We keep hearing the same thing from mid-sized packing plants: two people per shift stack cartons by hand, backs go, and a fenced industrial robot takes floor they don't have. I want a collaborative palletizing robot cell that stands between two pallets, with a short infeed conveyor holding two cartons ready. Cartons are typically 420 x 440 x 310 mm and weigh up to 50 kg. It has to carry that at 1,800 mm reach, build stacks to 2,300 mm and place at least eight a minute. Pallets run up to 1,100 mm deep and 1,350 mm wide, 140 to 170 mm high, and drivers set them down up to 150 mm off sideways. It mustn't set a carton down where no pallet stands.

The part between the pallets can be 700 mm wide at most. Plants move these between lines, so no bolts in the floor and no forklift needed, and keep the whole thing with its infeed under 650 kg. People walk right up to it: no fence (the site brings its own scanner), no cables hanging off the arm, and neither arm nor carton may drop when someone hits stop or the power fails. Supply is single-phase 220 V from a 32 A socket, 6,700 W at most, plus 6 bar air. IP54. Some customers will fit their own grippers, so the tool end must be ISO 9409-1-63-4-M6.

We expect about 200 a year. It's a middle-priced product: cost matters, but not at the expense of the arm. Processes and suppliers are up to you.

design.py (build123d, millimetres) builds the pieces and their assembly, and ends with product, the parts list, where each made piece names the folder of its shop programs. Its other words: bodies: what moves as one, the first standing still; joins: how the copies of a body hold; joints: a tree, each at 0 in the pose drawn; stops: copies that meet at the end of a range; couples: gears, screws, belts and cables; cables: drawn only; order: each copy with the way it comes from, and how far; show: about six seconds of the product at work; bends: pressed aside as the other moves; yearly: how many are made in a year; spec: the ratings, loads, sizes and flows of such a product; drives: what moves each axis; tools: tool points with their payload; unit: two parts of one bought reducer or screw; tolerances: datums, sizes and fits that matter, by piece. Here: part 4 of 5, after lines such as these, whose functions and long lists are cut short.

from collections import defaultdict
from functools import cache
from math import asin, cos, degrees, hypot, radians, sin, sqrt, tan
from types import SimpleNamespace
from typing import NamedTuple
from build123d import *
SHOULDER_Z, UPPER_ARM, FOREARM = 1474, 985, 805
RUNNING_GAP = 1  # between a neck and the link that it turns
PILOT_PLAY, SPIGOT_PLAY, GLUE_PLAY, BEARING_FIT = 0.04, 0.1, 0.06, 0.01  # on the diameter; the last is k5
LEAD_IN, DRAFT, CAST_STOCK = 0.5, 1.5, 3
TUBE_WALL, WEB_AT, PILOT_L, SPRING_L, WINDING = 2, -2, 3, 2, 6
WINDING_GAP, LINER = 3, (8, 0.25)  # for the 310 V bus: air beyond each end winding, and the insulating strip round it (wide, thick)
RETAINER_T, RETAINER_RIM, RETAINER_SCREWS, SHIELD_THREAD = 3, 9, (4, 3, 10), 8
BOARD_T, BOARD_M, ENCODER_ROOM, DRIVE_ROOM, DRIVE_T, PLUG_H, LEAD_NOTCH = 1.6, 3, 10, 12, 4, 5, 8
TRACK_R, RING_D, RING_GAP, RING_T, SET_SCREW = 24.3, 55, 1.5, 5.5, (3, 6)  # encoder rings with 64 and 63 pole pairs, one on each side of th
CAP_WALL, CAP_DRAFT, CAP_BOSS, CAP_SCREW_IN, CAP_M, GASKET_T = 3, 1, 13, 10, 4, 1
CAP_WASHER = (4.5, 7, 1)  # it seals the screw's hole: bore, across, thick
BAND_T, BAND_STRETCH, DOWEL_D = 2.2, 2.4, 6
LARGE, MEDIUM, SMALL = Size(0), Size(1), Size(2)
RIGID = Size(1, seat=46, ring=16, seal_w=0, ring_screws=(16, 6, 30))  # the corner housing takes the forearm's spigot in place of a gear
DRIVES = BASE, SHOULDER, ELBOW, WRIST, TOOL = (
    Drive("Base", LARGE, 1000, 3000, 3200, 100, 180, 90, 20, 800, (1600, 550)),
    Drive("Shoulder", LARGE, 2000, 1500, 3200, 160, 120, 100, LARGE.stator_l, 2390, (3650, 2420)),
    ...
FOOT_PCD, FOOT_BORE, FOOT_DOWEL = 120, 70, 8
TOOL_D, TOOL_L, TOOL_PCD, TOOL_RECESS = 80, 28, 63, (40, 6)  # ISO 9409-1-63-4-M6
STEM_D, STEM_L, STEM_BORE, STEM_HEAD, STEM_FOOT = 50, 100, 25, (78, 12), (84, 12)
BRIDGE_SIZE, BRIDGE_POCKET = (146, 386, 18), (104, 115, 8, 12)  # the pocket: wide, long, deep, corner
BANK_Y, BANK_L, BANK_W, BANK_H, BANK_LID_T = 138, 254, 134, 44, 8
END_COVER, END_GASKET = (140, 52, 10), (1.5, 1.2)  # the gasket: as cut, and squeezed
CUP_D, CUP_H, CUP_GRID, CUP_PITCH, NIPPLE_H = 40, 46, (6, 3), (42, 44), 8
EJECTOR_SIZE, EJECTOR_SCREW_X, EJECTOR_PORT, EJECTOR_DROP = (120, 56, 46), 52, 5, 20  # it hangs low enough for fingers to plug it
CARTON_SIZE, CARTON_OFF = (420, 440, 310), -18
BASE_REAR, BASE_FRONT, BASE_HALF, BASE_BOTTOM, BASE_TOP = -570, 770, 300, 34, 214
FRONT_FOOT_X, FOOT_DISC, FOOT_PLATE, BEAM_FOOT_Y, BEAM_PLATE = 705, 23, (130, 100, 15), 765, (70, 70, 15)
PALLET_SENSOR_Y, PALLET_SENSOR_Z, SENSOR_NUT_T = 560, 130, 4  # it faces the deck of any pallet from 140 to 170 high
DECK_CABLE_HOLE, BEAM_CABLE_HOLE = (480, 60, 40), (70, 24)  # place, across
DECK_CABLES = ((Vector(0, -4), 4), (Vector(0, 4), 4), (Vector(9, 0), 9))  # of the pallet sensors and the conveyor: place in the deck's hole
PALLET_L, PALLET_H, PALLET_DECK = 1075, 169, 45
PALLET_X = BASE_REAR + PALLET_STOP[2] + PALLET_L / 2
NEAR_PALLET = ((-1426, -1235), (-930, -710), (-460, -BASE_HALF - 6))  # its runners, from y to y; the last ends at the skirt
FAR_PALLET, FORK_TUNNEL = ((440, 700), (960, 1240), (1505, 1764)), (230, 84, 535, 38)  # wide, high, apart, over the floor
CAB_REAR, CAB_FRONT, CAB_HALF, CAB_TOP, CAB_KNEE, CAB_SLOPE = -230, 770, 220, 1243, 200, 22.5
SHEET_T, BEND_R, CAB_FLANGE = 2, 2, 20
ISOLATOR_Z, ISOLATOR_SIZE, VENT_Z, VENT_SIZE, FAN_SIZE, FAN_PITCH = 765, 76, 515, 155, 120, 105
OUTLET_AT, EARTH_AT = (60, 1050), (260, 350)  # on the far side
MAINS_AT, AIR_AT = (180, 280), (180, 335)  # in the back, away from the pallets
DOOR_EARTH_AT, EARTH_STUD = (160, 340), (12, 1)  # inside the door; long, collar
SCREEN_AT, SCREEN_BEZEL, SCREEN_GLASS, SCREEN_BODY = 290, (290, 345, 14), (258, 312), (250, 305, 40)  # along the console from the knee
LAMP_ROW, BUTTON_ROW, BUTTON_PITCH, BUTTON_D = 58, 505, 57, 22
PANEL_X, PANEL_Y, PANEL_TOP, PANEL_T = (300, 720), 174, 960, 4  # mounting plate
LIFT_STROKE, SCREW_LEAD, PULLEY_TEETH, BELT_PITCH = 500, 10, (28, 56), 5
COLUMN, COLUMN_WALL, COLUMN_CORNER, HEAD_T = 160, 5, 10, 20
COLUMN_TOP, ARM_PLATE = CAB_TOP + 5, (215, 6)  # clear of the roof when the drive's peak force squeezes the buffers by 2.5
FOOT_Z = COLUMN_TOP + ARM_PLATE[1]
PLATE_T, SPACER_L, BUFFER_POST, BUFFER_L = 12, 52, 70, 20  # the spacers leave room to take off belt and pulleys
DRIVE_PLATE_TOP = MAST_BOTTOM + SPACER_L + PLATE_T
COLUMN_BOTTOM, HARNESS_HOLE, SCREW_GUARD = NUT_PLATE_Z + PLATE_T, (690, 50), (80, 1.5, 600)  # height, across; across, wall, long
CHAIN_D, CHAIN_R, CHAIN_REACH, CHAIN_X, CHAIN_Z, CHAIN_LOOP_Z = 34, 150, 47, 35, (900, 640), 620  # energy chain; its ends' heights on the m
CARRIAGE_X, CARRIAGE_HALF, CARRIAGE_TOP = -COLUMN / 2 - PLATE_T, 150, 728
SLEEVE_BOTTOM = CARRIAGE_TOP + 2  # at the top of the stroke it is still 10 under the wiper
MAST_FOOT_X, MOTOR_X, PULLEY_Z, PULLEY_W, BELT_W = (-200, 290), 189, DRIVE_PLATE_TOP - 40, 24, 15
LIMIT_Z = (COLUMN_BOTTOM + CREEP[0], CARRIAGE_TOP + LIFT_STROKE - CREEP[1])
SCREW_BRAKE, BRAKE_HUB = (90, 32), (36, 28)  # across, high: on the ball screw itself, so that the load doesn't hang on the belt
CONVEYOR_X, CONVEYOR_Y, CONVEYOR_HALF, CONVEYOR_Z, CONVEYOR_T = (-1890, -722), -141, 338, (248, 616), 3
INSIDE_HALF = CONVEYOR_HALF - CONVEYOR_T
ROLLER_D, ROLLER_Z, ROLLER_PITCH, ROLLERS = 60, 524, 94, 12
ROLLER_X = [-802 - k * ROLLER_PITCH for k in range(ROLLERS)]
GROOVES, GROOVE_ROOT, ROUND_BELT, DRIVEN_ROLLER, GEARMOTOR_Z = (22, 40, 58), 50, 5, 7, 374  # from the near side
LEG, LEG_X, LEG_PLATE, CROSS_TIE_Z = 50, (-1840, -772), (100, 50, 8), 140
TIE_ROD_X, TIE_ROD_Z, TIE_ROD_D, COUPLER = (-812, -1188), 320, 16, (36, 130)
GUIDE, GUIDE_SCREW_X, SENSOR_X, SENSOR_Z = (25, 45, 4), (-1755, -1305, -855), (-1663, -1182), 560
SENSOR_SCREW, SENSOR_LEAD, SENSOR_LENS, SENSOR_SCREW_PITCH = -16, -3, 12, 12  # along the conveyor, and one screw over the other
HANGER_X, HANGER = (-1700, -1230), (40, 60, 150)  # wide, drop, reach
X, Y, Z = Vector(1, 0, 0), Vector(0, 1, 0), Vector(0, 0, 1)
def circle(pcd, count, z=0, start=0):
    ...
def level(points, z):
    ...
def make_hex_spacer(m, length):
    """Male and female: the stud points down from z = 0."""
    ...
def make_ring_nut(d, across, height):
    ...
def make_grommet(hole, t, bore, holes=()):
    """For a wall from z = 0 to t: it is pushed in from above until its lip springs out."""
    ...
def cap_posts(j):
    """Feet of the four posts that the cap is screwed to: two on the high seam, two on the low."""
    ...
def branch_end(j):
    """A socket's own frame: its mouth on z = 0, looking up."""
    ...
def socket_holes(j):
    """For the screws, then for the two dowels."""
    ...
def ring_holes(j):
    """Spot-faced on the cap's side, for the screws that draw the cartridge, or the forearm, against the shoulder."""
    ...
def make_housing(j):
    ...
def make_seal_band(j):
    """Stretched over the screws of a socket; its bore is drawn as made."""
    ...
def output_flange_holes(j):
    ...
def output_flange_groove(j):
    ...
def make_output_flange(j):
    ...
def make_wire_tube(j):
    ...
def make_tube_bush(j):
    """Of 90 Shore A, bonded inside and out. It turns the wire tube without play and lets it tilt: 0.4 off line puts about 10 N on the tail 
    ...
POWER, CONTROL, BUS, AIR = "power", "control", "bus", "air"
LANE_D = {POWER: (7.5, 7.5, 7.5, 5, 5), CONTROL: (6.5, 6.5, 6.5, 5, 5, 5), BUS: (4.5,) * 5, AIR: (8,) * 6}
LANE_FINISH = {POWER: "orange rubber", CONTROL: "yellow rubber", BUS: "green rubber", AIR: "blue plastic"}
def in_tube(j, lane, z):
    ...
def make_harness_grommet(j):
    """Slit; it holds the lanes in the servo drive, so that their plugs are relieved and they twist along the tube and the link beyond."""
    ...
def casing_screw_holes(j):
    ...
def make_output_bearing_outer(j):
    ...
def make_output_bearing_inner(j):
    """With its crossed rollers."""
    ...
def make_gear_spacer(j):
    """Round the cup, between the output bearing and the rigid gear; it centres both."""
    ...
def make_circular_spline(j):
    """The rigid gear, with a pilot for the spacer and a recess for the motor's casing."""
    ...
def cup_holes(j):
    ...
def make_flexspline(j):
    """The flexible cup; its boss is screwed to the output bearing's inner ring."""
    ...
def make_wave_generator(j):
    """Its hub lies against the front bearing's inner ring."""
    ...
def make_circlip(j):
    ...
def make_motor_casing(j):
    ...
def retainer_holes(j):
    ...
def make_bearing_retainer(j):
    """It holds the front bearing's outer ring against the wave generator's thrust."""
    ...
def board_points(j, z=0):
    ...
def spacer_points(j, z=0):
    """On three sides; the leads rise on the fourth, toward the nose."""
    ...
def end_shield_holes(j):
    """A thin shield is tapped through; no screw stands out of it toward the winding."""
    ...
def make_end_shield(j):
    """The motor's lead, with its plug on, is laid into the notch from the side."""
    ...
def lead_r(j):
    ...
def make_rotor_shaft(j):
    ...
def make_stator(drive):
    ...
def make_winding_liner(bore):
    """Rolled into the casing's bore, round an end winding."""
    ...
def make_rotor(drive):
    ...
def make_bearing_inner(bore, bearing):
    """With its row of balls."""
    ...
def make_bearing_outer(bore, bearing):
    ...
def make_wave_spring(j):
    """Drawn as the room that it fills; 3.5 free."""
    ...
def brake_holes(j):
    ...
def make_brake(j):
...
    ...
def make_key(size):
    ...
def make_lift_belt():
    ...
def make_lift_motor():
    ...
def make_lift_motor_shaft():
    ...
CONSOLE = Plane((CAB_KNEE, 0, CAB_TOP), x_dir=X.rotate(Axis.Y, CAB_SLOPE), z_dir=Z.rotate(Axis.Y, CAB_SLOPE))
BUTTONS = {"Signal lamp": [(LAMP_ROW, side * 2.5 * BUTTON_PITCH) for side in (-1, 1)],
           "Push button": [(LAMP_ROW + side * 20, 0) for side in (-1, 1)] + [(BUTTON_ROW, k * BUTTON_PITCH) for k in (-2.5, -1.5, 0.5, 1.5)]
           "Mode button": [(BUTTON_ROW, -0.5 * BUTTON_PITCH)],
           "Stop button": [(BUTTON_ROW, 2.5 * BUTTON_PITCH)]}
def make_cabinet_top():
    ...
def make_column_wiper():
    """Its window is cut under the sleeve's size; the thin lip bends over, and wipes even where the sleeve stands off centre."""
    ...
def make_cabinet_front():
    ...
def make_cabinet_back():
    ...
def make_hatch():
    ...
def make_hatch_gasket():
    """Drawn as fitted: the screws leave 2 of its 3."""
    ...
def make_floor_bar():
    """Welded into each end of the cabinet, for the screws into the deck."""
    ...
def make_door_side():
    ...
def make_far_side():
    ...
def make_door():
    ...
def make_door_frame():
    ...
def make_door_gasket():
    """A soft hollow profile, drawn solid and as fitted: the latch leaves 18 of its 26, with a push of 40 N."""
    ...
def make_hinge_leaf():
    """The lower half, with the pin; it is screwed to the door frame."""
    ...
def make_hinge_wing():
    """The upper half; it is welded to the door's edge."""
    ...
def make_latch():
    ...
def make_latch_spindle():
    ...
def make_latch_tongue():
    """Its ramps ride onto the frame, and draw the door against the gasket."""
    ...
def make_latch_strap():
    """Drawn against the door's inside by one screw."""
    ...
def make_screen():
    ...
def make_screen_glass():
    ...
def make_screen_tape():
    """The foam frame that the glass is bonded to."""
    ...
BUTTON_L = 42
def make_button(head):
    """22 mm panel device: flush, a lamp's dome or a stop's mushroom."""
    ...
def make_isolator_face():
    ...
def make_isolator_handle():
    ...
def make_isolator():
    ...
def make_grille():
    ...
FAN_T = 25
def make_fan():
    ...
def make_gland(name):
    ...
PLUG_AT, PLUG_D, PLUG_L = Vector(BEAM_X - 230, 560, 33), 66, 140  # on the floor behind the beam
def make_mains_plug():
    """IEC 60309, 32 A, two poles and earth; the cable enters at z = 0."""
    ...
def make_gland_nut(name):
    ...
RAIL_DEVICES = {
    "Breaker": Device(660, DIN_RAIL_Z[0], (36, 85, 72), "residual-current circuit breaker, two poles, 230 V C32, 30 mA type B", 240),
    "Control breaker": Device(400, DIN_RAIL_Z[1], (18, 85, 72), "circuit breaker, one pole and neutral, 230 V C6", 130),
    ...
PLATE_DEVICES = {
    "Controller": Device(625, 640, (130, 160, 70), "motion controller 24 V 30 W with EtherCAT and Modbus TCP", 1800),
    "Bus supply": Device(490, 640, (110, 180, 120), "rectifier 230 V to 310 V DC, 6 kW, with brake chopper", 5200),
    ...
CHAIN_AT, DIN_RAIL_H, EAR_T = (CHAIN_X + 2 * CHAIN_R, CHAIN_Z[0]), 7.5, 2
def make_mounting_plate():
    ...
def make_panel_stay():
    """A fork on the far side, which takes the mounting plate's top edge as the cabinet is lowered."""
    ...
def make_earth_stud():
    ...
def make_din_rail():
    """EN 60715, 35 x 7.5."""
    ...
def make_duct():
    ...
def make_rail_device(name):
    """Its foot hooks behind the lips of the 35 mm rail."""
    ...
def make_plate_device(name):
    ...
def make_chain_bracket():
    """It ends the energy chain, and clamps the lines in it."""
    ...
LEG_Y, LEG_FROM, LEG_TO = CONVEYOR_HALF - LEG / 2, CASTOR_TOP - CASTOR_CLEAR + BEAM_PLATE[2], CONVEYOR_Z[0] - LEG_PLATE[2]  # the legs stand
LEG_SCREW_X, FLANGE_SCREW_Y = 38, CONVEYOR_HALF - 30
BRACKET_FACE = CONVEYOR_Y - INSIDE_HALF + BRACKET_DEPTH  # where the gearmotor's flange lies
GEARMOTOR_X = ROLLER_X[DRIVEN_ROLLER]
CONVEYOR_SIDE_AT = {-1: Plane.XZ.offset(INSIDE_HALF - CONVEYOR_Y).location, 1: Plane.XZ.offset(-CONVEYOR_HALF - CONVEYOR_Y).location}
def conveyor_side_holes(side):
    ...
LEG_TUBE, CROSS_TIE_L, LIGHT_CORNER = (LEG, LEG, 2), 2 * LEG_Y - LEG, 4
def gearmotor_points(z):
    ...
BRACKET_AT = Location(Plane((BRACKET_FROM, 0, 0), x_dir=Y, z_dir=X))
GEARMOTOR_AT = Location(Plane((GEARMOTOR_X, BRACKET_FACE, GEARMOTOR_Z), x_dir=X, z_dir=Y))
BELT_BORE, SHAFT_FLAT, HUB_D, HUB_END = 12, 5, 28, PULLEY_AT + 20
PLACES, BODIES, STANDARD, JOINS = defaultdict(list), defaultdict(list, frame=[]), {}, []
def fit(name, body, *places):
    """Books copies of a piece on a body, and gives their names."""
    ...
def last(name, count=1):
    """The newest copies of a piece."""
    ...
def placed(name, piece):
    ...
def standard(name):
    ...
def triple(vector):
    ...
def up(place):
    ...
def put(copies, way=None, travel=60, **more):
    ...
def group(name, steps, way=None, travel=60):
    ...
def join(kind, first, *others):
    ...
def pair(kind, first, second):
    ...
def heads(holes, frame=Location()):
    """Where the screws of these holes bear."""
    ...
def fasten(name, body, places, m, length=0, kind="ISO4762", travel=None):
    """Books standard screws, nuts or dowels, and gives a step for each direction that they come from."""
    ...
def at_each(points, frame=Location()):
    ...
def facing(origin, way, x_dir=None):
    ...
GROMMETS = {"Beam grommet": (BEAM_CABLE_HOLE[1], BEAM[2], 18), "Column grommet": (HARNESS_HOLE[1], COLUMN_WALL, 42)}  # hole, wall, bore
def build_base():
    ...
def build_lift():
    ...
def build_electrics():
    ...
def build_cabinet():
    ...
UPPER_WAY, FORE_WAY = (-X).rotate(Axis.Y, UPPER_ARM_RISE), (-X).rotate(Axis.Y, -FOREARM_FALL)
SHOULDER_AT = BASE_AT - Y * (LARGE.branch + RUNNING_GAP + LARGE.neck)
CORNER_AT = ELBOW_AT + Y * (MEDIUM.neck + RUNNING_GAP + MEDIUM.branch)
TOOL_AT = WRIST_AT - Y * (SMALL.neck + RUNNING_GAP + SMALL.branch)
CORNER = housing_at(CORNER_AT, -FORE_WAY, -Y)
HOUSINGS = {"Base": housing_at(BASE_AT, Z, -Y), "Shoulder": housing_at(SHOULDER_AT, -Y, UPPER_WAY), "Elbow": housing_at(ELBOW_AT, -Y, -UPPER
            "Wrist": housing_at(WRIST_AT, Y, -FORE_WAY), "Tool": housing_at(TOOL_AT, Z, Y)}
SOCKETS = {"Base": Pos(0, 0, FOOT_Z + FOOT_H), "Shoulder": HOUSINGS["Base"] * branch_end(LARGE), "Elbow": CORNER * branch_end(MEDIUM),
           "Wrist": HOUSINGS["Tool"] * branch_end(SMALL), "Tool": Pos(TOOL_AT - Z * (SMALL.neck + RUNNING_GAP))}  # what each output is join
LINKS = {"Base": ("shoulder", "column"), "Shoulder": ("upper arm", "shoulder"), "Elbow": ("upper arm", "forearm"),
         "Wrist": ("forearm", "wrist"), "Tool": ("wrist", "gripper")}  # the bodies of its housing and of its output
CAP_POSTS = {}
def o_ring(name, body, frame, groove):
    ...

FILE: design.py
def close_housing(j, at, body):
    steps = []
    for kind, points in (("short", cap_posts(j)[:2]), ("long", cap_posts(j)[2:])):
        name = f"{j.name} {kind} post"
        CAP_POSTS[name] = j.top - CAP_BOSS - points[0].Z
        steps += put(fit(name, body, *at_each(points, at)), up(at), 20)
    gasket, cap = fit(f"{j.name} cap gasket", body, at), fit(f"{j.name} cap", body, at)
    join("glue", gasket, cap)
    steps += group(cap[0], put(cap) + put(gasket, -up(at), 20), up(at), j.top)
    seats = [at * Pos(p.X, p.Y, j.top - CAP_BOSS + CAP_WALL) for p in cap_posts(j)]
    steps += put(fit("Cap washer", body, *seats), up(at), 20)
    return steps + fasten("Cap screw", body, [seat * Pos(0, 0, CAP_WASHER[2]) for seat in seats], CAP_M, 10)

def build_cartridge(drive, at, out):
    """Output bearing, gear, motor and brake, screwed together on the bench."""
    j, (body, driven), spinning, back = drive.size, LINKS[drive.name], f"{drive.name.lower()} rotor", up(at)

    def part(role, on=body, place=at, prefix=j.name):
        return fit(f"{prefix} {role}", on, place)

    def bearing(z):
        inner, outer = part("bearing inner", spinning, at * Pos(0, 0, z)), part("bearing outer", body, at * Pos(0, 0, z))
        join("press", inner, shaft)
        return inner + outer

    def screws(role, holes, size, on=body, frame=at, kind="ISO4762"):
        return fasten(f"{j.name} {role} screw", on, heads(holes[:size[0]], frame), *size[1:], kind)

    casing, stator, shaft, rotor = part("motor casing"), part("stator", prefix=drive.name), part("rotor shaft", spinning), part("rotor", spinning, prefix=drive.name)
    front_liner, rear_liner = part("front liner", place=at * Pos(0, 0, j.stator_at - LINER[0])), part("rear liner", place=at * Pos(0, 0, j.stator_at + drive.stack))
    join("glue", stator + front_liner + rear_liner, casing)
    join("glue", shaft, rotor)
    tail_at, retainer_at = at * Pos(0, 0, j.shaft_end - j.tail_bearing[2]), at * Pos(0, 0, j.front_bearing - RETAINER_T)
    tail = part("tail bearing outer", spinning, tail_at) + part("tail bearing inner", driven, tail_at)
    join("glue", tail[:1], shaft)  # retaining compound, so that the ring that turns can't creep, nor grease pass it
    spindle = put(shaft) + put(rotor, back, j.shaft_end - j.stator_at + 10) + put(bearing(j.rear_bearing), back, 60) + put(tail, back, 20)
    motor = put(casing) + [step for copy in (front_liner, stator, rear_liner) for step in put(copy, back, j.stator_l + 30)]
    motor += put(bearing(j.front_bearing), -back, 20) + put(part("bearing retainer", place=retainer_at), -back, 20)
    motor += screws("retainer", retainer_holes(j), RETAINER_SCREWS, frame=retainer_at, kind="ISO10642") + group(spinning, spindle, back, j.casing_end - j.cup_at)
    motor += put(part("wave spring", place=at * Pos(0, 0, j.rear_bearing + j.bearing_w)), back) + put(part("end shield"), back) + screws("shield", end_shield_holes(j), j.shield_screws)
    motor += put(part("brake") + part("brake disc", spinning), back) + screws("brake", brake_holes(j), j.brake_screws) + put(part("motor encoder", spinning), back, 20)
    motor += set_screw(spinning, at, motor_ring_thread(j), (j.flats - PILOT_PLAY) / 2)
    motor += put(part("wave generator", spinning, prefix=drive.name), -back, 50) + put(part("circlip", spinning), in_place="opened")

    steps = put(part("output bearing outer") + part("output bearing inner", driven, out))
    steps += fasten("Output dowel", driven, [out * facing((j.dowel_r, 0, j.gear_face + 6), -Z)], DOWEL_D, 12, "ISO2338")
    join("press", last("Output dowel"), last(f"{j.name} output bearing inner"))
    steps += put(part("flexspline", driven, out, drive.name), back, 20)
    steps += screws("cup", cup_holes(j), j.cup_screws, driven, out) + put(part("gear spacer"), back, j.gear_l) + put(part("circular spline", prefix=drive.name), back, j.gear_l)
    return steps + group(f"{drive.name} motor", motor, back, j.gear_l) + screws("casing", casing_screw_holes(j), j.casing_screws), tail[1:]


def set_screw(body, at, threads, tip_r):
    """In an encoder ring, with its tip this far from the axis."""
    hole = threads[0]
    return fasten("Ring set screw", body, [at * facing(Z * hole.at.Z - hole.way * (tip_r + SET_SCREW[1]), -hole.way)], *SET_SCREW, "ISO4026", travel=20)


def build_joint(drive):
    """A housing with everything in it but the harness, ready to join the next link. Only stator, liners, rotor, tail bearing and wire tube are bonded, and none of them shuts anything in."""
    j, (body, driven) = drive.size, LINKS[drive.name]
    at, out = HOUSINGS[drive.name] * Pos(0, 0, -j.neck), SOCKETS[drive.name] * Pos(0, 0, RUNNING_GAP)
    back, (cartridge, tail_ring) = up(at), build_cartridge(drive, at, out)

    def part(role, on=body, place=at):
        return fit(f"{j.name} {role}", on, place)

    housing, seal, tube, bush = part("housing", place=HOUSINGS[drive.name]), part("shaft seal"), part("wire tube", driven, out), part("tube bush", driven, out)
    flange = fit("Tool flange", driven, out) if drive.name == "Tool" else part("output flange", driven, out)
    join("press", seal, housing)
    join("glue", bush, tube, flange)
    join("press", tail_ring, tube)
    steps = put(housing) + group(f"{drive.name} cartridge", cartridge, -back, j.board_at + 10)
    steps += fasten(f"{j.name} ring screw", body, heads(ring_holes(j), HOUSINGS[drive.name]), *j.ring_screws[1:]) + put(seal, -back, 20)
    output = put(flange) + put(bush, back, 30) + ([] if drive.name == "Tool" else o_ring(j.name, driven, out, output_flange_groove(j)))
    steps += put(tube, -back, j.drive_at + 10) + group(f"{drive.name} output", output, -back, 40)  # the bush's bond cures with the tube in its bearing and the flange screwed down
    steps += fasten(f"{j.name} output screw", driven, heads(output_flange_holes(j), out), *j.out_screws[1:])
    steps += put(fit(f"{j.name} board standoff", body, *at_each(board_points(j, j.shield_back), at)), back, 20) + put(part("encoder board", place=at * Pos(0, 0, j.board_at)), back, 120)
    steps += fasten("Board screw", body, at_each(board_points(j, j.board_at + BOARD_T), at), BOARD_M, 6)
    steps += put(part("output encoder", driven), back, 20) + set_screw(driven, at, output_ring_thread(j), (j.journal_d - PILOT_PLAY) / 2)  # on a feeler gauge
    drive_at = at * Pos(0, 0, j.drive_at)
    servo, grommet = (part(role, place=drive_at) for role in ("servo drive", "harness grommet"))
    join("snap", grommet, servo)
    steps += put(fit(f"{j.name} drive spacer", body, *at_each(spacer_points(j, j.shield_back), at)), back, 60) + put(servo, back, 120)  # both faces with heat-conducting paste
    return steps + fasten(f"{j.name} drive screw", body, heads(drive_holes(j), drive_at), *j.drive_screws[1:]) + put(grommet, back, 20)


def close_socket(j, at, body, socket, band=None):
    holes, (count, m, length) = socket_holes(j), j.socket_screws
    steps = fasten(f"{j.name} socket dowel", body, [at * facing(h.at + h.way * (j.socket_dowel[1] + LEAD_IN), -h.way) for h in holes[count:]], *j.socket_dowel, "ISO2338")
    join("press", last(f"{j.name} socket dowel", 2), [socket])
    steps += fasten(f"{j.name} socket screw", body, heads(holes[:count], at), m, length, "ISO10642")
    return steps + put(fit(band or f"{j.name} seal band", body, at), in_place="opened")  # parked on the socket beforehand, and stretched over the screws


def build_link(name, body, at, link, rings):
    return put(fit(name, body, at)) + [step for ring, groove in zip(rings, link.grooves) for step in o_ring(ring, body, at, groove)]


def build_arm():
    arm = group("base joint", build_joint(BASE)) + group("shoulder joint", build_joint(SHOULDER), -Y) + close_socket(LARGE, SOCKETS["Shoulder"], "shoulder", "Large housing-1")
    tube = build_link("Upper arm", "upper arm", facing(SHOULDER_AT, UPPER_WAY, Y), UPPER_LINK, ("Large", "Medium"))
    arm += group("upper tube", tube, UPPER_WAY) + close_socket(LARGE, HOUSINGS["Shoulder"] * branch_end(LARGE), "upper arm", "Large housing-2")
    arm += group("elbow joint", build_joint(ELBOW), UPPER_WAY) + close_socket(MEDIUM, HOUSINGS["Elbow"] * branch_end(MEDIUM), "upper arm", "Medium housing-1")
    tube = build_link("Forearm", "forearm", facing(CORNER_AT, FORE_WAY, Y), FORE_LINK, ("Corner", "Small"))
    corner = put(fit("Corner housing", "forearm", CORNER)) + group("fore tube", tube, FORE_WAY)
    corner += fasten("Forearm screw", "forearm", heads(ring_holes(RIGID), CORNER), *RIGID.ring_screws[1:])
    arm += group("forearm", corner, Y) + close_socket(MEDIUM, SOCKETS["Elbow"], "forearm", "Corner housing-1")
    arm += group("wrist joint", build_joint(WRIST), FORE_WAY) + close_socket(SMALL, HOUSINGS["Wrist"] * branch_end(SMALL), "forearm", "Small housing-1")
    arm += group("tool joint", build_joint(TOOL), -Y) + close_socket(SMALL, SOCKETS["Wrist"], "wrist", "Small housing-2")

    foot_at = Pos(0, 0, FOOT_Z)
    steps = fasten("Foot dowel", "column", at_each(circle(FOOT_PCD, 2, COLUMN_TOP - 16)), FOOT_DOWEL, 35, "ISO2338")
    foot, entry = fit("Foot", "column", foot_at), fit("Cable entry", "column", foot_at)
    join("press", ["Column head-1"], ["Foot dowel-1", "Foot dowel-2"])
    join("press", foot, entry)
    arm_plate, halves = fit("Arm plate", "column", Pos(0, 0, COLUMN_TOP)), fit("Column sleeve", "column", *[Pos(0, 0, SLEEVE_BOTTOM) * Rot(0, 0, turn) for turn in (0, 180)])
    join("weld", arm_plate, halves)
    join("weld", halves[:1], halves[1:])
    steps += group("sleeve", put(halves[:1]) + put(halves[1:], -X) + put(arm_plate, Z), Z, COLUMN_TOP - SLEEVE_BOTTOM + 40)
    steps += put(foot, Z) + fasten("Foot screw", "column", heads(foot_holes()[:8], foot_at), 12, 40)
    steps += fasten("Foot rim screw", "column", heads(rim_holes(), foot_at), 6, 12)
    steps += put(entry, FOOT_WINDOW_PLANE.z_dir) + group("arm", arm, Z) + close_socket(LARGE, SOCKETS["Base"], "column", "Foot-1", "Foot seal band")
    for drive in DRIVES:  # the caps go on last, when the harness is plugged in
        steps += close_housing(drive.size, HOUSINGS[drive.name], LINKS[drive.name][0])
    return steps + close_housing(MEDIUM, CORNER, "forearm")


FLANGE_AT = TOOL_AT - Z * (SMALL.neck + TOOL_L)
BRIDGE_AT = Pos(FLANGE_AT - Z * (STEM_L + BRIDGE_SIZE[2]))
BANK_AT = [BRIDGE_AT * Pos(0, side * BANK_Y, -BANK_LID_T - BANK_H) * Rot(0, 0, 90 + 90 * side) for side in (-1, 1)]
EJECTOR_AT, GRIP_AT = BRIDGE_AT * Pos(0, 0, -EJECTOR_DROP), BRIDGE_AT.position - Z * (BANK_LID_T + BANK_H + CUP_H)


def build_gripper():
    stem_at, holes = Pos(FLANGE_AT - Z * STEM_L), bridge_holes()
    steps = fasten("Tool dowel", "gripper", [facing(FLANGE_AT + Vector(TOOL_PCD / 2, 0, 7), -Z)], DOWEL_D, 12, "ISO2338")
    join("press", ["Tool dowel-1"], ["Tool flange-1"])
    steps += put(fit("Stem", "gripper", stem_at), -Z) + fasten("Stem screw", "gripper", heads(stem_screw_holes(), stem_at), 6, 16)
    hand = put(fit("Bridge", "gripper", BRIDGE_AT))
    for k, at in enumerate(BANK_AT):
        bank = put(fit("Manifold", "gripper", at))
        for side in (-1, 1):
            end = at * facing((side * BANK_L / 2, 0, 0), X * side, Y * side)
            bank += put(fit("End gasket", "gripper", end), up(end)) + put(fit("End cover", "gripper", end * Pos(0, 0, END_GASKET[1])), up(end))
            bank += fasten("End cover screw", "gripper", heads(end_cover_holes(), end * Pos(0, 0, END_GASKET[1])), 5, 16)
        nipples, cups = fit("Nipple", "gripper", *at_each(cup_points(), at)), fit("Cup", "gripper", *at_each(cup_points(), at))
        pair("snap", nipples, cups)
        port = at * facing(BANK_PORT, Y)
        bank += put(nipples, -Z, 20) + put(cups, -Z, 20) + put(fit("Hose fitting", "gripper", port), up(port), 20) + put(fit("Bank lid", "gripper", at * Pos(0, 0, BANK_H)), Z)
        hand += group(f"bank {k + 1}", bank, -Z)
    hand += fasten("Bank screw", "gripper", heads(holes["bank"], BRIDGE_AT), 6, 30)
    steps += group("gripper", hand, -Z) + fasten("Bridge screw", "gripper", heads(holes["stem"], BRIDGE_AT), 8, 20)
    steps += put(fit("Ejector spacer", "gripper", *[BRIDGE_AT * facing(h.at, -Z) for h in holes["ejector"]]), -Z, 20)
    return steps + put(fit("Ejector", "gripper", EJECTOR_AT), -Z) + fasten("Ejector screw", "gripper", heads(ejector_holes(), EJECTOR_AT), 5, 50)


def bolt_through(name, holes, m, length, kind):
    """Screws through two sheets of the conveyor, with a nut behind each."""
    nuts = [facing(h.at + h.way * 2 * CONVEYOR_T, h.way) for h in holes]
    return fasten(f"{name} screw", "frame", heads(holes), m, length, kind) + fasten(f"{name} nut", "frame", nuts, m, kind="ISO4032")


def roller_at(x):
    return facing((x, CONVEYOR_Y - INSIDE_HALF, ROLLER_Z), Y, X)


def build_conveyor():
    near = conveyor_side_holes(-1)
    sides = fit("Conveyor near side", "frame", CONVEYOR_SIDE_AT[-1]) + fit("Conveyor far side", "frame", CONVEYOR_SIDE_AT[1])
    shaft, pulley = fit("Gearmotor shaft", "conveyor motor", GEARMOTOR_AT), fit("Belt pulley", "conveyor motor", GEARMOTOR_AT)
    motor = put(fit("Gearmotor", "frame", GEARMOTOR_AT) + shaft, Y) + fasten("Gearmotor screw", "frame", [GEARMOTOR_AT * facing(p, -Z) for p in gearmotor_points(-CONVEYOR_T)], 6, 12) + put(pulley, -Y, 35)
    motor += fasten("Pulley set screw", "conveyor motor", [GEARMOTOR_AT * facing((SHAFT_FLAT + 8, 0, HUB_END - 6), X)], 5, 8, "ISO4026")
    steps = put(sides[:1]) + group("conveyor drive", put(fit("Motor bracket", "frame", BRACKET_AT)) + motor, Y) + bolt_through("Bracket", near["bracket"], 5, 12, "ISO7380")
    steps += put(fit("Guide", "frame", facing((CONVEYOR_X[0], CONVEYOR_Y - INSIDE_HALF + GUIDE[0] / 2, CONVEYOR_Z[1] - GUIDE[1] / 2), X, Y)), Y) + fasten("Guide screw", "frame", heads(near["guide"]), 4, 8, "ISO7380")
    steps += put(fit("Carton sensor", "frame", *[facing((x, CONVEYOR_Y - CONVEYOR_HALF, SENSOR_Z), -Y, X) for x in SENSOR_X]), -Y)
    steps += fasten("Sensor screw", "frame", [facing(h.at + Y * CONVEYOR_T, Y) for h in near["sensor"]], 3, 10)
    steps += put(fit("Hanger", "frame", *[facing((x - HANGER[0] / 2, CONVEYOR_Y - FLANGE_SCREW_Y, CONVEYOR_Z[0]), X, Y) for x in HANGER_X]), -Z) + bolt_through("Hanger", near["hanger"], 6, 12, "ISO4762")
    for k, x in enumerate(ROLLER_X):
        steps += put(fit("Roller axle", "frame", roller_at(x)) + fit("Roller", f"roller {k + 1}", roller_at(x)), Y)
    belts = fit("Roller belt", "frame", *[roller_at(x) * Pos(0, 0, GROOVES[k % 2]) for k, x in enumerate(ROLLER_X[1:])])
    belts += fit("Motor belt", "frame", roller_at(GEARMOTOR_X) * Pos(0, 0, GROOVES[2]) * Rot(0, 0, 90))
    steps += put(belts, in_place="wound")  # stretched over the rollers' free ends; the motor's is welded shut in its slot
    for x in TIE_ROD_X:
        rods = fit("Tie rod", "frame", *[facing((x, CONVEYOR_Y + side * INSIDE_HALF, TIE_ROD_Z), -Y * side) for side in (-1, 1)])
        coupler = fit("Coupler", "frame", facing((x, CONVEYOR_Y, TIE_ROD_Z), Y, X))
        steps += group(coupler[0], put(coupler) + put(rods[:1], -Y, 40) + put(rods[1:], Y, 40), Y)
    steps += put(sides[1:], Y)
    for side in (-1, 1):
        holes = conveyor_side_holes(side)
        steps += fasten("Axle screw", "frame", heads(holes["axle"] + holes["tie"]), 8, 16, "ISO7380")
    for x in LEG_X:
        legs = fit("Leg", "frame", *[Pos(x, CONVEYOR_Y + side * LEG_Y, LEG_FROM) for side in (-1, 1)])
        plates = fit("Leg plate", "frame", *[Pos(x, CONVEYOR_Y + side * LEG_Y, LEG_TO) * Rot(0, 0, 90 - 90 * side) for side in (-1, 1)])
        castor_at = at_each(level([(x, CONVEYOR_Y + side * LEG_Y) for side in (-1, 1)], LEG_FROM - BEAM_PLATE[2]))
        pads, castors = fit("Castor pad", "frame", *castor_at), []
        for at in castor_at:
            castors += put(fit("Castor swivel", "frame", at) + fit("Castor", f"castor {len(PLACES['Castor']) + 1}", at), -Z)
        tie = fit("Cross tie", "frame", facing((x, CONVEYOR_Y - CROSS_TIE_L / 2, CROSS_TIE_Z), Y, X))
        join("weld", tie, legs)
        pair("weld", legs * 2, plates + pads)
        steps += group(tie[0], put(tie) + put(legs[:1], -Y) + put(legs[1:], Y) + put(plates, Z) + put(pads, -Z) + castors, -Z)
    steps += fasten("Leg screw", "frame", heads(near["leg"] + conveyor_side_holes(1)["leg"]), 8, 12, travel=30)
    return group("conveyor", steps, -X, 300)


def set_down_props():
    pallets = [fit(name, "frame", Pos(PALLET_X, runners[0][0])) for name, runners in (("Near pallet", NEAR_PALLET), ("Far pallet", FAR_PALLET))]
    return put(pallets[0], X, PALLET_L + 300) + put(pallets[1], X, PALLET_L + 300) + put(fit("Carton", "gripper", Pos(GRIP_AT + X * CARTON_OFF)), -Y, 500)


ORDER = build_base() + build_lift() + build_electrics() + build_cabinet() + build_arm() + build_gripper() + build_conveyor() + set_down_props()


# ================================================================ cables
def route(corners, radius):
    """Points with their directions along (body, point, own radius) corners, rounded at the radius or as far as the straights allow."""
    spots, through = [Vector(p) for _, p, _ in corners], []
    ways = [(b - a).normalized() for a, b in zip(spots, spots[1:])]
    halves = [tan(radians(a.get_angle(b)) / 2) for a, b in zip(ways, ways[1:])]
    wanted = [0, *((own or radius) * half for half, (_, _, own) in zip(halves, corners[1:])), 0]
    room = [min(1, (b - a).length / max(wanted[k] + wanted[k + 1], 1e-6)) for k, (a, b) in enumerate(zip(spots, spots[1:]))]
    for k, (body, _, _) in enumerate(corners):
        before, after = ways[max(k - 1, 0)], ways[min(k, len(ways) - 1)]
        lead = wanted[k] * min(room[max(k - 1, 0)], room[min(k, len(ways) - 1)])
        for point, way in ((spots[k] - before * lead, before), (spots[k] + after * lead, after)):
            if not through or (point - Vector(through[-1][1])).length > 2:
                through.append([body, [round(v, 2) for v in point], triple(way)])
    return through


def on(body, *points, frame=Location(), radius=None):
    return [(body, (frame * Pos(p)).position, radius) for p in points]


def cable(d, finish, corners, radius=None):
    return {"d": d, "finish": finish, "through": route(corners, radius or 4.5 * d)}


LANE_TURN = {POWER: 22, AIR: 6, BUS: -8, CONTROL: -22}  # where each passes down beside the motor, from the branch's side


def through_joint(drive, lane):
    """Two runs: from the output up the wire tube to the drive's socket, and from its other socket down beside the motor, over the housing's shoulder and into the branch."""
    j, (body, driven) = drive.size, LINKS[drive.name]
    at, top = HOUSINGS[drive.name] * Pos(0, 0, -j.neck), j.neck + j.top - CAP_WALL - 5
    gap = Vector(0, -(j.casing_d / 2 + j.barrel_d / 2 - j.wall) / 2).rotate(Axis.Z, LANE_TURN[lane])
    tube, inlet = in_tube(j, lane, 0), on(driven, in_tube(j, lane, -2), frame=at)
    down = on(body, gap + Z * max(j.neck, j.ring_top + 26), frame=at)
    if lane == AIR:
        return inlet + on(body, tube + Z * top, frame=at), on(body, gap + Z * top, frame=at) + down
    first, second = (drive_socket(j, *place) + Z * j.drive_at for place in LANE_SOCKETS[lane])
    rise, fall = (min(top - p.Z, hypot(p.X - q.X, p.Y - q.Y) / 2, 4 * LANE_D[lane][0]) for p, q in ((first, tube), (second, gap)))  # the thin lane passes under the others
    return (inlet + on(body, tube + Z * (first.Z + rise), first + Z * rise, first, frame=at),
            on(body, second, second + Z * fall, gap + Z * (second.Z + fall), frame=at) + down)


def front_of(name, across=0, high=0):
    device = (RAIL_DEVICES | PLATE_DEVICES)[name]
    return Vector(device.x + across, PANEL_Y - device.size[2] - 6 * (name in PLATE_DEVICES), device.z + high)


def stood_off(point, y):
    return Vector(point.X, y, point.Z)


def chain_loop(off=Vector()):
    """The energy chain from its fixed bracket to the column's, or a line that lies off its middle."""
    y, bottom = COLUMN / 2 + CHAIN_REACH + off.Y, CHAIN_LOOP_Z - CHAIN_R - off.X
    fixed, moving = Vector(CHAIN_AT[0] + off.X, y), Vector(CHAIN_X - off.X, y)
    return on("frame", fixed + Z * CHAIN_Z[0]) + on("frame", fixed + Z * bottom, moving + Z * bottom, radius=CHAIN_R + off.X) + on("column", moving + Z * CHAIN_Z[1])


def harness(lane):
    """The runs of one lane: cabinet to base joint, then from joint to joint; air and the tool's signals go on to the ejector."""
    base, shoulder, elbow, wrist, tool = (through_joint(drive, lane) for drive in DRIVES)
    start = {POWER: front_of("Bus fuses", -15), CONTROL: front_of("Output relay", 0, 18), BUS: front_of("Controller", -20, 53), AIR: front_of("Air unit", 0, 40)}[lane]
    off, front, window = in_tube(LARGE, lane, 0), -120 + 12 * list(LANE_D).index(lane), HARNESS_HOLE[0]
    loop = chain_loop(off)
    over, end = loop[0][1] + Z * 100, loop[-1][1]
    beside = Vector(end.X, COLUMN / 2 - 28 + off.Y / 2)
    rising = [(end.X, end.Y, window + off.Y), beside + Z * (window + off.Y), beside + Z * (SCREW_TOP + 60), in_tube(LARGE, lane, SCREW_TOP + 220)]
    lift = on("frame", start, stood_off(start, front), stood_off(over, front), over) + loop + on("column", *rising)
    turn = on("forearm", in_tube(MEDIUM, lane, 0), in_tube(MEDIUM, lane, -FOREARM + 150), frame=CORNER)
    runs = [lift + base[0], base[1] + shoulder[0], shoulder[1] + elbow[1][::-1], elbow[0][::-1] + turn + wrist[1][::-1], wrist[0][::-1] + tool[1][::-1]]
    if lane in EJECTOR_INLETS:
        inlet = Vector(EJECTOR_INLETS[lane])
        runs.append(tool[0][::-1] + on("gripper", inlet + Z * 70, inlet, frame=EJECTOR_AT))
    return runs


def joint_leads(drive):
    """From stator, brake and encoder board, each out into the nose and over to its socket on top of the servo drive."""
    j, body, at = drive.size, LINKS[drive.name][0], HOUSINGS[drive.name] * Pos(0, 0, -drive.size.neck)

    def lead(name, d, finish, *starts):
        part, angle = LEAD_SOCKETS[name]
        socket, wide = drive_socket(j, part, angle) + Z * j.drive_at, part * j.board_d / 2 + 7 * d
        points = [Vector(r or wide, 0, z).rotate(Axis.Z, angle) for r, z in (*starts, (wide, socket.Z + 3.5 * d))]
        return cable(d, finish, on(body, *points, socket + Z * 3.5 * d, socket, frame=at), 3.5 * d)

    return [lead("motor", 5, "black rubber", (lead_r(j), j.stator_at + drive.stack + WINDING), (lead_r(j), j.shield_back + 4), (None, j.drive_at - 6)),
            lead("brake", 3, "red rubber", (j.brake_d / 2, j.brake_back - 8), (None, j.brake_back - 8)),
            lead("encoder", 3, "grey rubber", (j.board_d / 2 - 1, j.board_at + BOARD_T + 2.5), (None, j.board_at + BOARD_T + 2.5))]


def link(d, finish, start, end, y=5):
    """A loop between two devices on the mounting plate."""
    return cable(d, finish, on("frame", start, stood_off(start, y), stood_off(end, y), end))


def to_device(d, finish, points, end, y):
    """From somewhere in the cell to a device's front."""
    return cable(d, finish, on("frame", *points, stood_off(end, y), end))


def under_console(along, y, deep):
    return [(CONSOLE.location * Pos(along, y, -z)).position for z in (deep, deep + 45)]

def cabinet_cables():
    def terminal(k):
        return front_of("Terminal strip", 15 * k - 82.5)

    isolator, (earth, door) = Vector(CAB_FRONT - SHEET_T - 60, 0, ISOLATOR_Z), (Vector(x, 0, z) for x, z in (EARTH_AT, DOOR_EARTH_AT))
    mains, air, on_deck = Vector(CAB_REAR, *MAINS_AT), Vector(CAB_REAR, *AIR_AT), BASE_TOP + 8
    outside = [PLUG_AT, PLUG_AT - Y * 110, (PLUG_AT.X, 400, on_deck), (BASE_REAR + 10, 285, on_deck), (CAB_REAR - 200, 260, on_deck), mains - X * 90]  # over the beam, out of the pallets' way
    inside = [mains + X * 400, (300, 90, 380), (320, -130, 240), (720, -130, 240), (720, -130, 590), isolator + Vector(-98, 0, -20), isolator - Z * 20]
    stud, door_stud = earth + Y * (CAB_HALF - 12), door - Y * (CAB_HALF - SHEET_T - EARTH_STUD[0])
    cables = [cable(14, "black rubber", on("frame", *outside, *inside)),
              cable(4, "green rubber", on("frame", mains + Vector(14, 9), mains + Vector(60, 18), (stud.X - 60, 198, mains.Z), stud + Vector(-30, -4, 2), stud + Z * 2)),
              to_device(4, "green rubber", [stud - Z * 2, stood_off(stud - Z * 2, 60)], terminal(2), 60),
              cable(4, "green rubber", on("door", door_stud, stood_off(door, -180), (door.X, -180, 240)) + on("frame", (300, -180, 240), (300, -180, 330), stood_off(terminal(9), -100), terminal(9))),
              to_device(10, "black rubber", [isolator + Z * 20, isolator + Vector(-48, 0, 20)], front_of("Breaker", 0, -12), 0),
              link(7, "black rubber", front_of("Breaker", 0, 12), front_of("First contactor", 0, 12), 40),
              link(7, "black rubber", front_of("First contactor", 0, -12), front_of("Second contactor", 0, -12), 40),
              link(8, "black rubber", front_of("Second contactor", 0, 12), front_of("Bus supply", 15, 60), -10),
              link(7, "black rubber", front_of("Breaker", 10), front_of("Control breaker", 0, -12), -20),
              link(5, "black rubber", front_of("Control breaker", 0, 12), front_of("Control supply", 10, 15), -40),
              link(8, "orange rubber", front_of("Bus supply", -15), front_of("Bus fuses", 0, 12), -30),
              link(6, "orange rubber", front_of("Bus fuses", 15), front_of("Lift drive"), -10),
              link(6, "white rubber", front_of("Bus supply", 15, -60), front_of("Braking resistor", 0, 40)),
              link(3, "red rubber", front_of("Safety relay", 0, 15), front_of("First contactor", -12), 20),
              link(3, "red rubber", front_of("Safety relay"), front_of("Second contactor", -12), 30),
              link(3, "red rubber", front_of("Safety relay", 0, -15), front_of("Signal module", 15, -15), 30),
              link(5, "red rubber", front_of("Safety relay", 0, -22), front_of("Output relay", 0, 9), -50),  # both coils, and the check contact
              link(7, "blue rubber", terminal(11), front_of("Output relay"), 20),  # fused 24 V for the arm's logic, the brakes and the conveyor
              link(5, "yellow rubber", front_of("Output relay", 0, -9), front_of("Lift drive", 12, -4), -60),  # safe torque off, and the supply of both its brakes
              link(5, "yellow rubber", front_of("Output relay", 0, -18), terminal(7) - Z * 8, 10),  # the conveyor's switched supply
              link(4, "yellow rubber", front_of("Safety relay", 0, 7), front_of("Lift drive", 12, 57), -20),  # safely limited speed
              to_device(4, "red rubber", [(SCREW_BRAKE[0] / 2, 0, SCREW_BRAKE_Z + 10), (100, 0, SCREW_BRAKE_Z + 10), (120, -90, 400), (310, -90, 440)], front_of("Lift drive", 12, -57), -15),
              link(5, "blue rubber", front_of("Control supply", -10, -15), terminal(0), -40),
              link(4, "blue rubber", terminal(8), front_of("Controller", 0, -53), 30),
              link(5, "green rubber", front_of("Controller", 20, 53), front_of("Signal module", 0, 15), -50),
              link(5, "green rubber", front_of("Signal module", -15, -18), front_of("Safety relay", -8, 11), 25),
              link(5, "green rubber", front_of("Safety relay", -8, 20), front_of("Lift drive", 0, 57), -30),
              link(7, "grey rubber", front_of("Signal module"), terminal(4), -60),
              link(4, "grey rubber", terminal(1), front_of("Air unit"), 60),
              to_device(8, "orange rubber", [(MOTOR_X + 52, 0, DRIVE_PLATE_TOP + 130), (330, 0, DRIVE_PLATE_TOP + 130)], front_of("Lift drive", 0, -57), 0),
              to_device(6, "green rubber", [(MOTOR_X + 48, 0, DRIVE_PLATE_TOP + 175), (300, 0, DRIVE_PLATE_TOP + 175)], front_of("Lift drive", -12, 4), 12),
              to_device(10, "blue plastic", [air + X * 10, air + X * 390, (250, 60, air.Z)], front_of("Air unit", 0, -40), 40),
              to_device(4, "grey rubber", [(CAB_FRONT - SHEET_T - FAN_T, 0, VENT_Z), (690, 0, VENT_Z)], terminal(10), 70),
              to_device(7, "grey rubber", under_console(SCREEN_AT + 60, 0, SCREEN_BODY[2]), front_of("Controller"), -70),
              to_device(5, "yellow rubber", under_console(*BUTTONS["Stop button"][0], BUTTON_L) + [(620, -35, 915)], front_of("Safety relay", 0, 22), -35)]
    for k, (along, y) in enumerate(sum(list(BUTTONS.values())[:3], [])):
        cables.append(to_device(4, "grey rubber", under_console(along, y, BUTTON_L) + [(450 + 5 * k, -15, 935)], front_of("Signal module", 5 * k - 20, 22), -15))
    for k, z in enumerate(LIMIT_Z):
        tail, low = Vector(CARRIAGE_X + PLATE_T / 2 + 3.5, CARRIAGE_HALF + 36), 410 - 10 * k  # angled plugs, so that the cabinet passes
        way = [tail + Z * z, tail + Vector(30 + 10 * k, 0, z), tail + Vector(30 + 10 * k, 0, low), (270, tail.Y, low), (270, -80, low)]
        cables.append(to_device(4, "grey rubber", way, front_of("Safety relay", 12 * k - 6, -7), -80))
    hole, low = Vector(*DECK_CABLE_HOLE[:2]), BEAM_CABLE_HOLE[0]
    for k, side in enumerate((-1, 1)):
        y, x, (off, d) = side * PALLET_SENSOR_Y, BASE_REAR - 82, DECK_CABLES[k]
        cables.append(to_device(d, "grey rubber", [(BASE_REAR + SENSOR_NUT_T - 58, y, PALLET_SENSOR_Z), (x, y, PALLET_SENSOR_Z), (x, off.Y, low), (BASE_REAR + 60, off.Y, low), hole + off + Z * low, hole + off + Z * 380], terminal(5 + k), hole.Y + off.Y))
    plug, leg = Vector(GEARMOTOR_X, BRACKET_FACE + 150, GEARMOTOR_Z), Vector(LEG_X[1] - LEG / 2 - 6, CONVEYOR_Y - LEG_Y + 70)
    to_floor = [plug, plug + Y * 70, plug + Vector(100, 70, -94), leg + Vector(-300, 0, 280), leg + Z * 280, leg + Z * 5]  # down behind the near leg, and on under the base
    off, d = DECK_CABLES[-1]
    cables.append(to_device(d, "grey rubber", [*to_floor, (BASE_REAR, hole.Y, 5), hole + off + Z * 5, hole + off + Z * 350], terminal(7), hole.Y))
    for x, side in zip(SENSOR_X, (-1, 1)):  # to the inputs of the gearmotor's controller
        socket = Vector(GEARMOTOR_X + 18 * side, BRACKET_FACE + 150, GEARMOTOR_Z)
        near, inside, gap = CONVEYOR_Y - CONVEYOR_HALF, CONVEYOR_Y - INSIDE_HALF + 10, min(ROLLER_X, key=lambda r: abs(r - x)) - ROLLER_PITCH / 2
        way = [(x + SENSOR_LEAD, near, SENSOR_Z), (x + SENSOR_LEAD, inside, SENSOR_Z), (gap, inside, SENSOR_Z), (gap, inside, 476), (gap, socket.Y + 40, 476), socket + Y * 40, socket]
        cables.append(cable(4, "white rubber", on("frame", *way), 12))
    return cables


def all_cables():
    cables = [cable(d, LANE_FINISH[lane], run, 4 * d) for lane in (POWER, CONTROL, BUS) for d, run in zip(LANE_D[lane], harness(lane))]
    cables += [cable(LANE_D[AIR][0], LANE_FINISH[AIR], sum(harness(AIR), []), 34), cable(CHAIN_D, "black plastic", chain_loop())]  # the chain is drawn as a hose round them
    cables += [lead for drive in DRIVES for lead in joint_leads(drive)]
    for at in BANK_AT:  # vacuum, from an end of the ejector round to each bank
        port = Vector(EJECTOR_SIZE[0] / 2 + EJECTOR_PORT, BANK_Y, BANK_PORT.Z)
        cables.append(cable(8, "black plastic", on("gripper", port, (BANK_PORT.X, port.Y, port.Z), BANK_PORT + Y * 3, frame=at), 30))
    return cables + cabinet_cables()


if __name__ == "__main__":
    assembly = Compound(children=[
        *placed("Deck", make_deck()),  # Deck
        *placed("Sill", make_sill()),  # Sill
        *placed("Cross tube", make_cross_tube()),  # Cross tube
        *placed("Keel", make_keel()),  # Keel
        *placed("Skirt", make_skirt()),  # Skirt
        *placed("Front plate", make_front_plate()),  # Front plate
        *placed("Beam", make_beam()),  # Beam
        *placed("Foot plate", make_foot_plate(FOOT_PLATE)),  # Foot plate
        *placed("Beam foot plate", make_foot_plate(BEAM_PLATE)),  # Beam foot plate
        *placed("Pallet stop", make_pallet_stop()),  # Pallet stop
        *placed("Castor bracket", make_castor_bracket()),  # Castor bracket
        *placed("Castor pad", make_foot_plate(BEAM_PLATE)),  # Castor pad
        *placed("Castor swivel", make_castor_swivel()),  # Castor swivel
        *placed("Castor", make_castor()),  # Castor
        *placed("Levelling foot", make_levelling_foot()),  # Levelling foot
        *standard("Foot lock nut"),  # Foot lock nut
        *placed("Deck grommet", make_deck_grommet()),  # Deck grommet
        *placed("Beam grommet", make_grommet(*GROMMETS["Beam grommet"])),  # Beam grommet
        *standard("Deck screw"),  # Deck screw
        *placed("Beam plug", make_beam_plug()),  # Beam plug
        *placed("Pallet sensor", make_barrel_sensor(18, 50)),  # Pallet sensor
        *placed("Pallet sensor nut", make_ring_nut(18, 24, SENSOR_NUT_T)),  # Pallet sensor nut
        *placed("Mast foot", make_mast_foot()),  # Mast foot
        *placed("Mast plate", make_mast_plate()),  # Mast plate
        *placed("Mast rib", make_mast_rib()),  # Mast rib
        *standard("Mast screw"),  # Mast screw
        *placed("Rail", make_rail()),  # Rail
        *standard("Rail screw"),  # Rail screw
        *placed("Rail block", make_rail_block()),  # Rail block
        *placed("Stop block", make_stop_block()),  # Stop block
        *standard("Stop screw"),  # Stop screw
        *placed("Buffer", make_buffer()),  # Buffer
        *placed("Limit switch", make_barrel_sensor(12, 30)),  # Limit switch
        *placed("Limit switch nut", make_ring_nut(12, 17, SENSOR_NUT_T)),  # Limit switch nut
        *placed("Column", make_column()),  # Column
        *placed("Column head", make_column_head()),  # Column head
        *placed("Nut plate", make_nut_plate()),  # Nut plate
        *placed("Carriage", make_carriage()),  # Carriage
        *placed("Column grommet", make_grommet(*GROMMETS["Column grommet"])),  # Column grommet
        *placed("Ball screw", make_ball_screw()),  # Ball screw
        *placed("Ball nut", make_ball_nut()),  # Ball nut
        *standard("Ball nut screw"),  # Ball nut screw
        *placed("Support bearing outer", make_support_bearing_outer()),  # Support bearing outer
        *placed("Support bearing inner", make_support_bearing_inner()),  # Support bearing inner
        *placed("Screw lock nut", make_ring_nut(25, 35, 14)),  # Screw lock nut
        *placed("Drive plate", make_drive_plate()),  # Drive plate
        *placed("Buffer post", make_hex_spacer(8, BUFFER_POST)),  # Buffer post
        *placed("Lift motor shaft", make_lift_motor_shaft()),  # Lift motor shaft
        *placed("Lift motor", make_lift_motor()),  # Lift motor
        *standard("Lift motor screw"),  # Lift motor screw
        *placed("Slot washer", make_slot_washer()),  # Slot washer
        *standard("Lift motor nut"),  # Lift motor nut
        *standard("Support screw"),  # Support screw
        *placed("Tension block", make_tension_block()),  # Tension block
        *standard("Tension block screw"),  # Tension block screw
        *standard("Jack screw"),  # Jack screw
        *placed("Screw brake", make_screw_brake()),  # Screw brake
        *placed("Screw brake disc", make_screw_brake_disc()),  # Screw brake disc
        *placed("Brake key", make_key(BRAKE_KEY)),  # Brake key
        *placed("Screw guard", make_screw_guard()),  # Screw guard
        *standard("Chain screw"),  # Chain screw
        *placed("Key", make_key(KEY)),  # Key
        *placed("Screw pulley", make_pulley(PULLEY_TEETH[1])),  # Screw pulley
        *placed("Motor pulley", make_pulley(PULLEY_TEETH[0])),  # Motor pulley
        *placed("Lift belt", make_lift_belt()),  # Lift belt
        *placed("End washer", make_end_washer()),  # End washer
        *standard("Pulley screw"),  # Pulley screw
        *placed("Plate spacer", make_plate_spacer()),  # Plate spacer
        *standard("Carriage screw"),  # Carriage screw
        *standard("Drive plate screw"),  # Drive plate screw
        *placed("Mounting plate", make_mounting_plate()),  # Mounting plate
        *placed("Mounting rail", make_din_rail()),  # Mounting rail
        *placed("Wiring duct", make_duct()),  # Wiring duct
        *placed("Chain bracket", make_chain_bracket()),  # Chain bracket
        *placed("Controller", make_plate_device("Controller")),  # Controller
        *placed("Bus supply", make_plate_device("Bus supply")),  # Bus supply
        *placed("Lift drive", make_plate_device("Lift drive")),  # Lift drive
        *placed("Braking resistor", make_plate_device("Braking resistor")),  # Braking resistor
        *placed("Air unit", make_plate_device("Air unit")),  # Air unit
        *standard("Device screw"),  # Device screw
        *placed("Breaker", make_rail_device("Breaker")),  # Breaker
        *placed("Control breaker", make_rail_device("Control breaker")),  # Control breaker
        *placed("First contactor", make_rail_device("First contactor")),  # First contactor
        *placed("Second contactor", make_rail_device("Second contactor")),  # Second contactor
        *placed("Safety relay", make_rail_device("Safety relay")),  # Safety relay
        *placed("Signal module", make_rail_device("Signal module")),  # Signal module
        *placed("Control supply", make_rail_device("Control supply")),  # Control supply
        *placed("Terminal strip", make_rail_device("Terminal strip")),  # Terminal strip
        *placed("Output relay", make_rail_device("Output relay")),  # Output relay
        *placed("Bus fuses", make_rail_device("Bus fuses")),  # Bus fuses
        *standard("Panel screw"),  # Panel screw
        *placed("Door side", make_door_side()),  # Door side
        *placed("Far side", make_far_side()),  # Far side
        *placed("Cabinet front", make_cabinet_front()),  # Cabinet front
        *placed("Cabinet back", make_cabinet_back()),  # Cabinet back
        *placed("Cabinet top", make_cabinet_top()),  # Cabinet top
        *placed("Door frame", make_door_frame()),  # Door frame
        *placed("Floor bar", make_floor_bar()),  # Floor bar
        *placed("Panel stay", make_panel_stay()),  # Panel stay
        *placed("Column wiper", make_column_wiper()),  # Column wiper
        *placed("Door gasket", make_door_gasket()),  # Door gasket
        *placed("Screen", make_screen()),  # Screen
        *placed("Screen tape", make_screen_tape()),  # Screen tape
        *placed("Screen glass", make_screen_glass()),  # Screen glass
        *standard("Screen screw"),  # Screen screw
        *placed("Signal lamp", make_button("dome")),  # Signal lamp
        *placed("Push button", make_button("flush")),  # Push button
        *placed("Mode button", make_button("flush")),  # Mode button
        *placed("Stop button", make_button("mushroom")),  # Stop button
        *placed("Button nut", make_ring_nut(BUTTON_D, 27, 6)),  # Button nut
        *placed("Isolator face", make_isolator_face()),  # Isolator face
        *placed("Isolator handle", make_isolator_handle()),  # Isolator handle
        *placed("Isolator", make_isolator()),  # Isolator
        *standard("Isolator screw"),  # Isolator screw
        *placed("Grille", make_grille()),  # Grille
        *placed("Fan", make_fan()),  # Fan
        *standard("Fan screw"),  # Fan screw
        *standard("Grille screw"),  # Grille screw
        *placed("Mains gland", make_gland("Mains gland")),  # Mains gland
        *placed("Mains gland nut", make_gland_nut("Mains gland")),  # Mains gland nut
        *placed("Air inlet", make_gland("Air inlet")),  # Air inlet
        *placed("Air inlet nut", make_gland_nut("Air inlet")),  # Air inlet nut
        *standard("Earth screw"),  # Earth screw
        *standard("Earth nut"),  # Earth nut
        *placed("Door", make_door()),  # Door
        *placed("Hinge wing", make_hinge_wing()),  # Hinge wing
        *placed("Hinge leaf", make_hinge_leaf()),  # Hinge leaf
        *placed("Latch", make_latch()),  # Latch
        *placed("Latch spindle", make_latch_spindle()),  # Latch spindle
        *placed("Latch strap", make_latch_strap()),  # Latch strap
        *standard("Strap screw"),  # Strap screw
        *placed("Earth stud", make_earth_stud()),  # Earth stud
        *standard("Hinge screw"),  # Hinge screw
        *placed("Latch tongue", make_latch_tongue()),  # Latch tongue
        *standard("Tongue screw"),  # Tongue screw
        *standard("Cabinet screw"),  # Cabinet screw
        *standard("Hatch nut"),  # Hatch nut
        *placed("Hatch", make_hatch()),  # Hatch
        *placed("Hatch gasket", make_hatch_gasket()),  # Hatch gasket
        *standard("Hatch screw"),  # Hatch screw
        *placed("Mains plug", make_mains_plug()),  # Mains plug
        *placed("Base wave generator", make_wave_generator(BASE.size)),  # Base wave generator
        *placed("Large motor casing", make_motor_casing(LARGE)),  # Large motor casing
        *placed("Large front liner", make_winding_liner(LARGE.ledge_d)),  # Large front liner
        *placed("Large rear liner", make_winding_liner(LARGE.stator_d)),  # Large rear liner
        *placed("Base stator", make_stator(BASE)),  # Base stator
        *placed("Large rotor shaft", make_rotor_shaft(LARGE)),  # Large rotor shaft
        *placed("Base rotor", make_rotor(BASE)),  # Base rotor
        *placed("Large brake disc", make_brake_disc(LARGE)),  # Large brake disc
        *placed("Large motor encoder", make_motor_encoder(LARGE)),  # Large motor encoder
        *placed("Large output encoder", make_output_encoder(LARGE)),  # Large output encoder
        *placed("Large wire tube", make_wire_tube(LARGE)),  # Large wire tube
        *placed("Large tube bush", make_tube_bush(LARGE)),  # Large tube bush
        *placed("Base circular spline", make_circular_spline(BASE.size)),  # Base circular spline
        *placed("Base flexspline", make_flexspline(BASE.size)),  # Base flexspline
        *standard("Large casing screw"),  # Large casing screw
        *placed("Large bearing inner", make_bearing_inner(LARGE.shaft_d, LARGE.bearing)),  # Large bearing inner
        *placed("Large bearing outer", make_bearing_outer(LARGE.shaft_d, LARGE.bearing)),  # Large bearing outer
        *placed("Large tail bearing inner", make_bearing_inner(LARGE.journal_d, LARGE.tail_bearing)),  # Large tail bearing inner
        *placed("Large tail bearing outer", make_bearing_outer(LARGE.journal_d, LARGE.tail_bearing)),  # Large tail bearing outer
        *placed("Large bearing retainer", make_bearing_retainer(LARGE)),  # Large bearing retainer
        *standard("Large retainer screw"),  # Large retainer screw
        *placed("Large circlip", make_circlip(LARGE)),  # Large circlip
        *placed("Large output bearing outer", make_output_bearing_outer(LARGE)),  # Large output bearing outer
        *placed("Large output bearing inner", make_output_bearing_inner(LARGE)),  # Large output bearing inner
        *standard("Large cup screw"),  # Large cup screw
        *placed("Large gear spacer", make_gear_spacer(LARGE)),  # Large gear spacer
        *placed("Large wave spring", make_wave_spring(LARGE)),  # Large wave spring
        *placed("Large end shield", make_end_shield(LARGE)),  # Large end shield
        *standard("Large shield screw"),  # Large shield screw
        *placed("Large brake", make_brake(LARGE)),  # Large brake
        *standard("Large brake screw"),  # Large brake screw
        *placed("Large housing", make_housing(LARGE)),  # Large housing
        *placed("Large shaft seal", make_shaft_seal(LARGE)),  # Large shaft seal
        *placed("Large output flange", make_output_flange(LARGE)),  # Large output flange
        *standard("Large ring screw"),  # Large ring screw
        *standard("Output dowel"),  # Output dowel
        *standard("Large O-ring"),  # Large O-ring
        *standard("Large output screw"),  # Large output screw
        *placed("Large board standoff", make_hex_spacer(BOARD_M, LARGE.brake_l + ENCODER_ROOM)),  # Large board standoff
        *placed("Large encoder board", make_encoder_board(LARGE)),  # Large encoder board
        *placed("Large servo drive", make_servo_drive(LARGE)),  # Large servo drive
        *placed("Large harness grommet", make_harness_grommet(LARGE)),  # Large harness grommet
        *placed("Large drive spacer", make_drive_spacer(LARGE)),  # Large drive spacer
        *standard("Large drive screw"),  # Large drive screw
        *standard("Board screw"),  # Board screw
        *standard("Ring set screw"),  # Ring set screw
        *placed("Shoulder wave generator", make_wave_generator(SHOULDER.size)),  # Shoulder wave generator
        *placed("Shoulder stator", make_stator(SHOULDER)),  # Shoulder stator
        *placed("Shoulder rotor", make_rotor(SHOULDER)),  # Shoulder rotor
        *placed("Shoulder circular spline", make_circular_spline(SHOULDER.size)),  # Shoulder circular spline
        *placed("Shoulder flexspline", make_flexspline(SHOULDER.size)),  # Shoulder flexspline
        *standard("Large socket screw"),  # Large socket screw
        *standard("Large socket dowel"),  # Large socket dowel
        *placed("Large seal band", make_seal_band(LARGE)),  # Large seal band
        *placed("Upper arm", make_upper_arm()),  # Upper arm
        *standard("Medium O-ring"),  # Medium O-ring
        *placed("Elbow wave generator", make_wave_generator(ELBOW.size)),  # Elbow wave generator
        *placed("Medium motor casing", make_motor_casing(MEDIUM)),  # Medium motor casing
        *placed("Medium front liner", make_winding_liner(MEDIUM.ledge_d)),  # Medium front liner
        *placed("Medium rear liner", make_winding_liner(MEDIUM.stator_d)),  # Medium rear liner
        *placed("Elbow stator", make_stator(ELBOW)),  # Elbow stator
        *placed("Medium rotor shaft", make_rotor_shaft(MEDIUM)),  # Medium rotor shaft
        *placed("Elbow rotor", make_rotor(ELBOW)),  # Elbow rotor
        *placed("Medium brake disc", make_brake_disc(MEDIUM)),  # Medium brake disc
        *placed("Medium motor encoder", make_motor_encoder(MEDIUM)),  # Medium motor encoder
        *placed("Medium output encoder", make_output_encoder(MEDIUM)),  # Medium output encoder
        *placed("Medium wire tube", make_wire_tube(MEDIUM)),  # Medium wire tube
        *placed("Medium tube bush", make_tube_bush(MEDIUM)),  # Medium tube bush
        *placed("Elbow circular spline", make_circular_spline(ELBOW.size)),  # Elbow circular spline
        *placed("Elbow flexspline", make_flexspline(ELBOW.size)),  # Elbow flexspline
        *standard("Medium casing screw"),  # Medium casing screw
        *placed("Medium bearing inner", make_bearing_inner(MEDIUM.shaft_d, MEDIUM.bearing)),  # Medium bearing inner
        *placed("Medium bearing outer", make_bearing_outer(MEDIUM.shaft_d, MEDIUM.bearing)),  # Medium bearing outer
        *placed("Medium tail bearing inner", make_bearing_inner(MEDIUM.journal_d, MEDIUM.tail_bearing)),  # Medium tail bearing inner
        *placed("Medium tail bearing outer", make_bearing_outer(MEDIUM.journal_d, MEDIUM.tail_bearing)),  # Medium tail bearing outer
        *placed("Medium bearing retainer", make_bearing_retainer(MEDIUM)),  # Medium bearing retainer
        *standard("Medium retainer screw"),  # Medium retainer screw
        *placed("Medium circlip", make_circlip(MEDIUM)),  # Medium circlip
        *placed("Medium output bearing outer", make_output_bearing_outer(MEDIUM)),  # Medium output bearing outer
        *placed("Medium output bearing inner", make_output_bearing_inner(MEDIUM)),  # Medium output bearing inner
        *standard("Medium cup screw"),  # Medium cup screw
        *placed("Medium gear spacer", make_gear_spacer(MEDIUM)),  # Medium gear spacer
        *placed("Medium wave spring", make_wave_spring(MEDIUM)),  # Medium wave spring
        *placed("Medium end shield", make_end_shield(MEDIUM)),  # Medium end shield
        *standard("Medium shield screw"),  # Medium shield screw
        *placed("Medium brake", make_brake(MEDIUM)),  # Medium brake
        *standard("Medium brake screw"),  # Medium brake screw
        *placed("Medium housing", make_housing(MEDIUM)),  # Medium housing
        *placed("Medium shaft seal", make_shaft_seal(MEDIUM)),  # Medium shaft seal
        *placed("Medium output flange", make_output_flange(MEDIUM)),  # Medium output flange
        *standard("Medium ring screw"),  # Medium ring screw
        *standard("Medium output screw"),  # Medium output screw
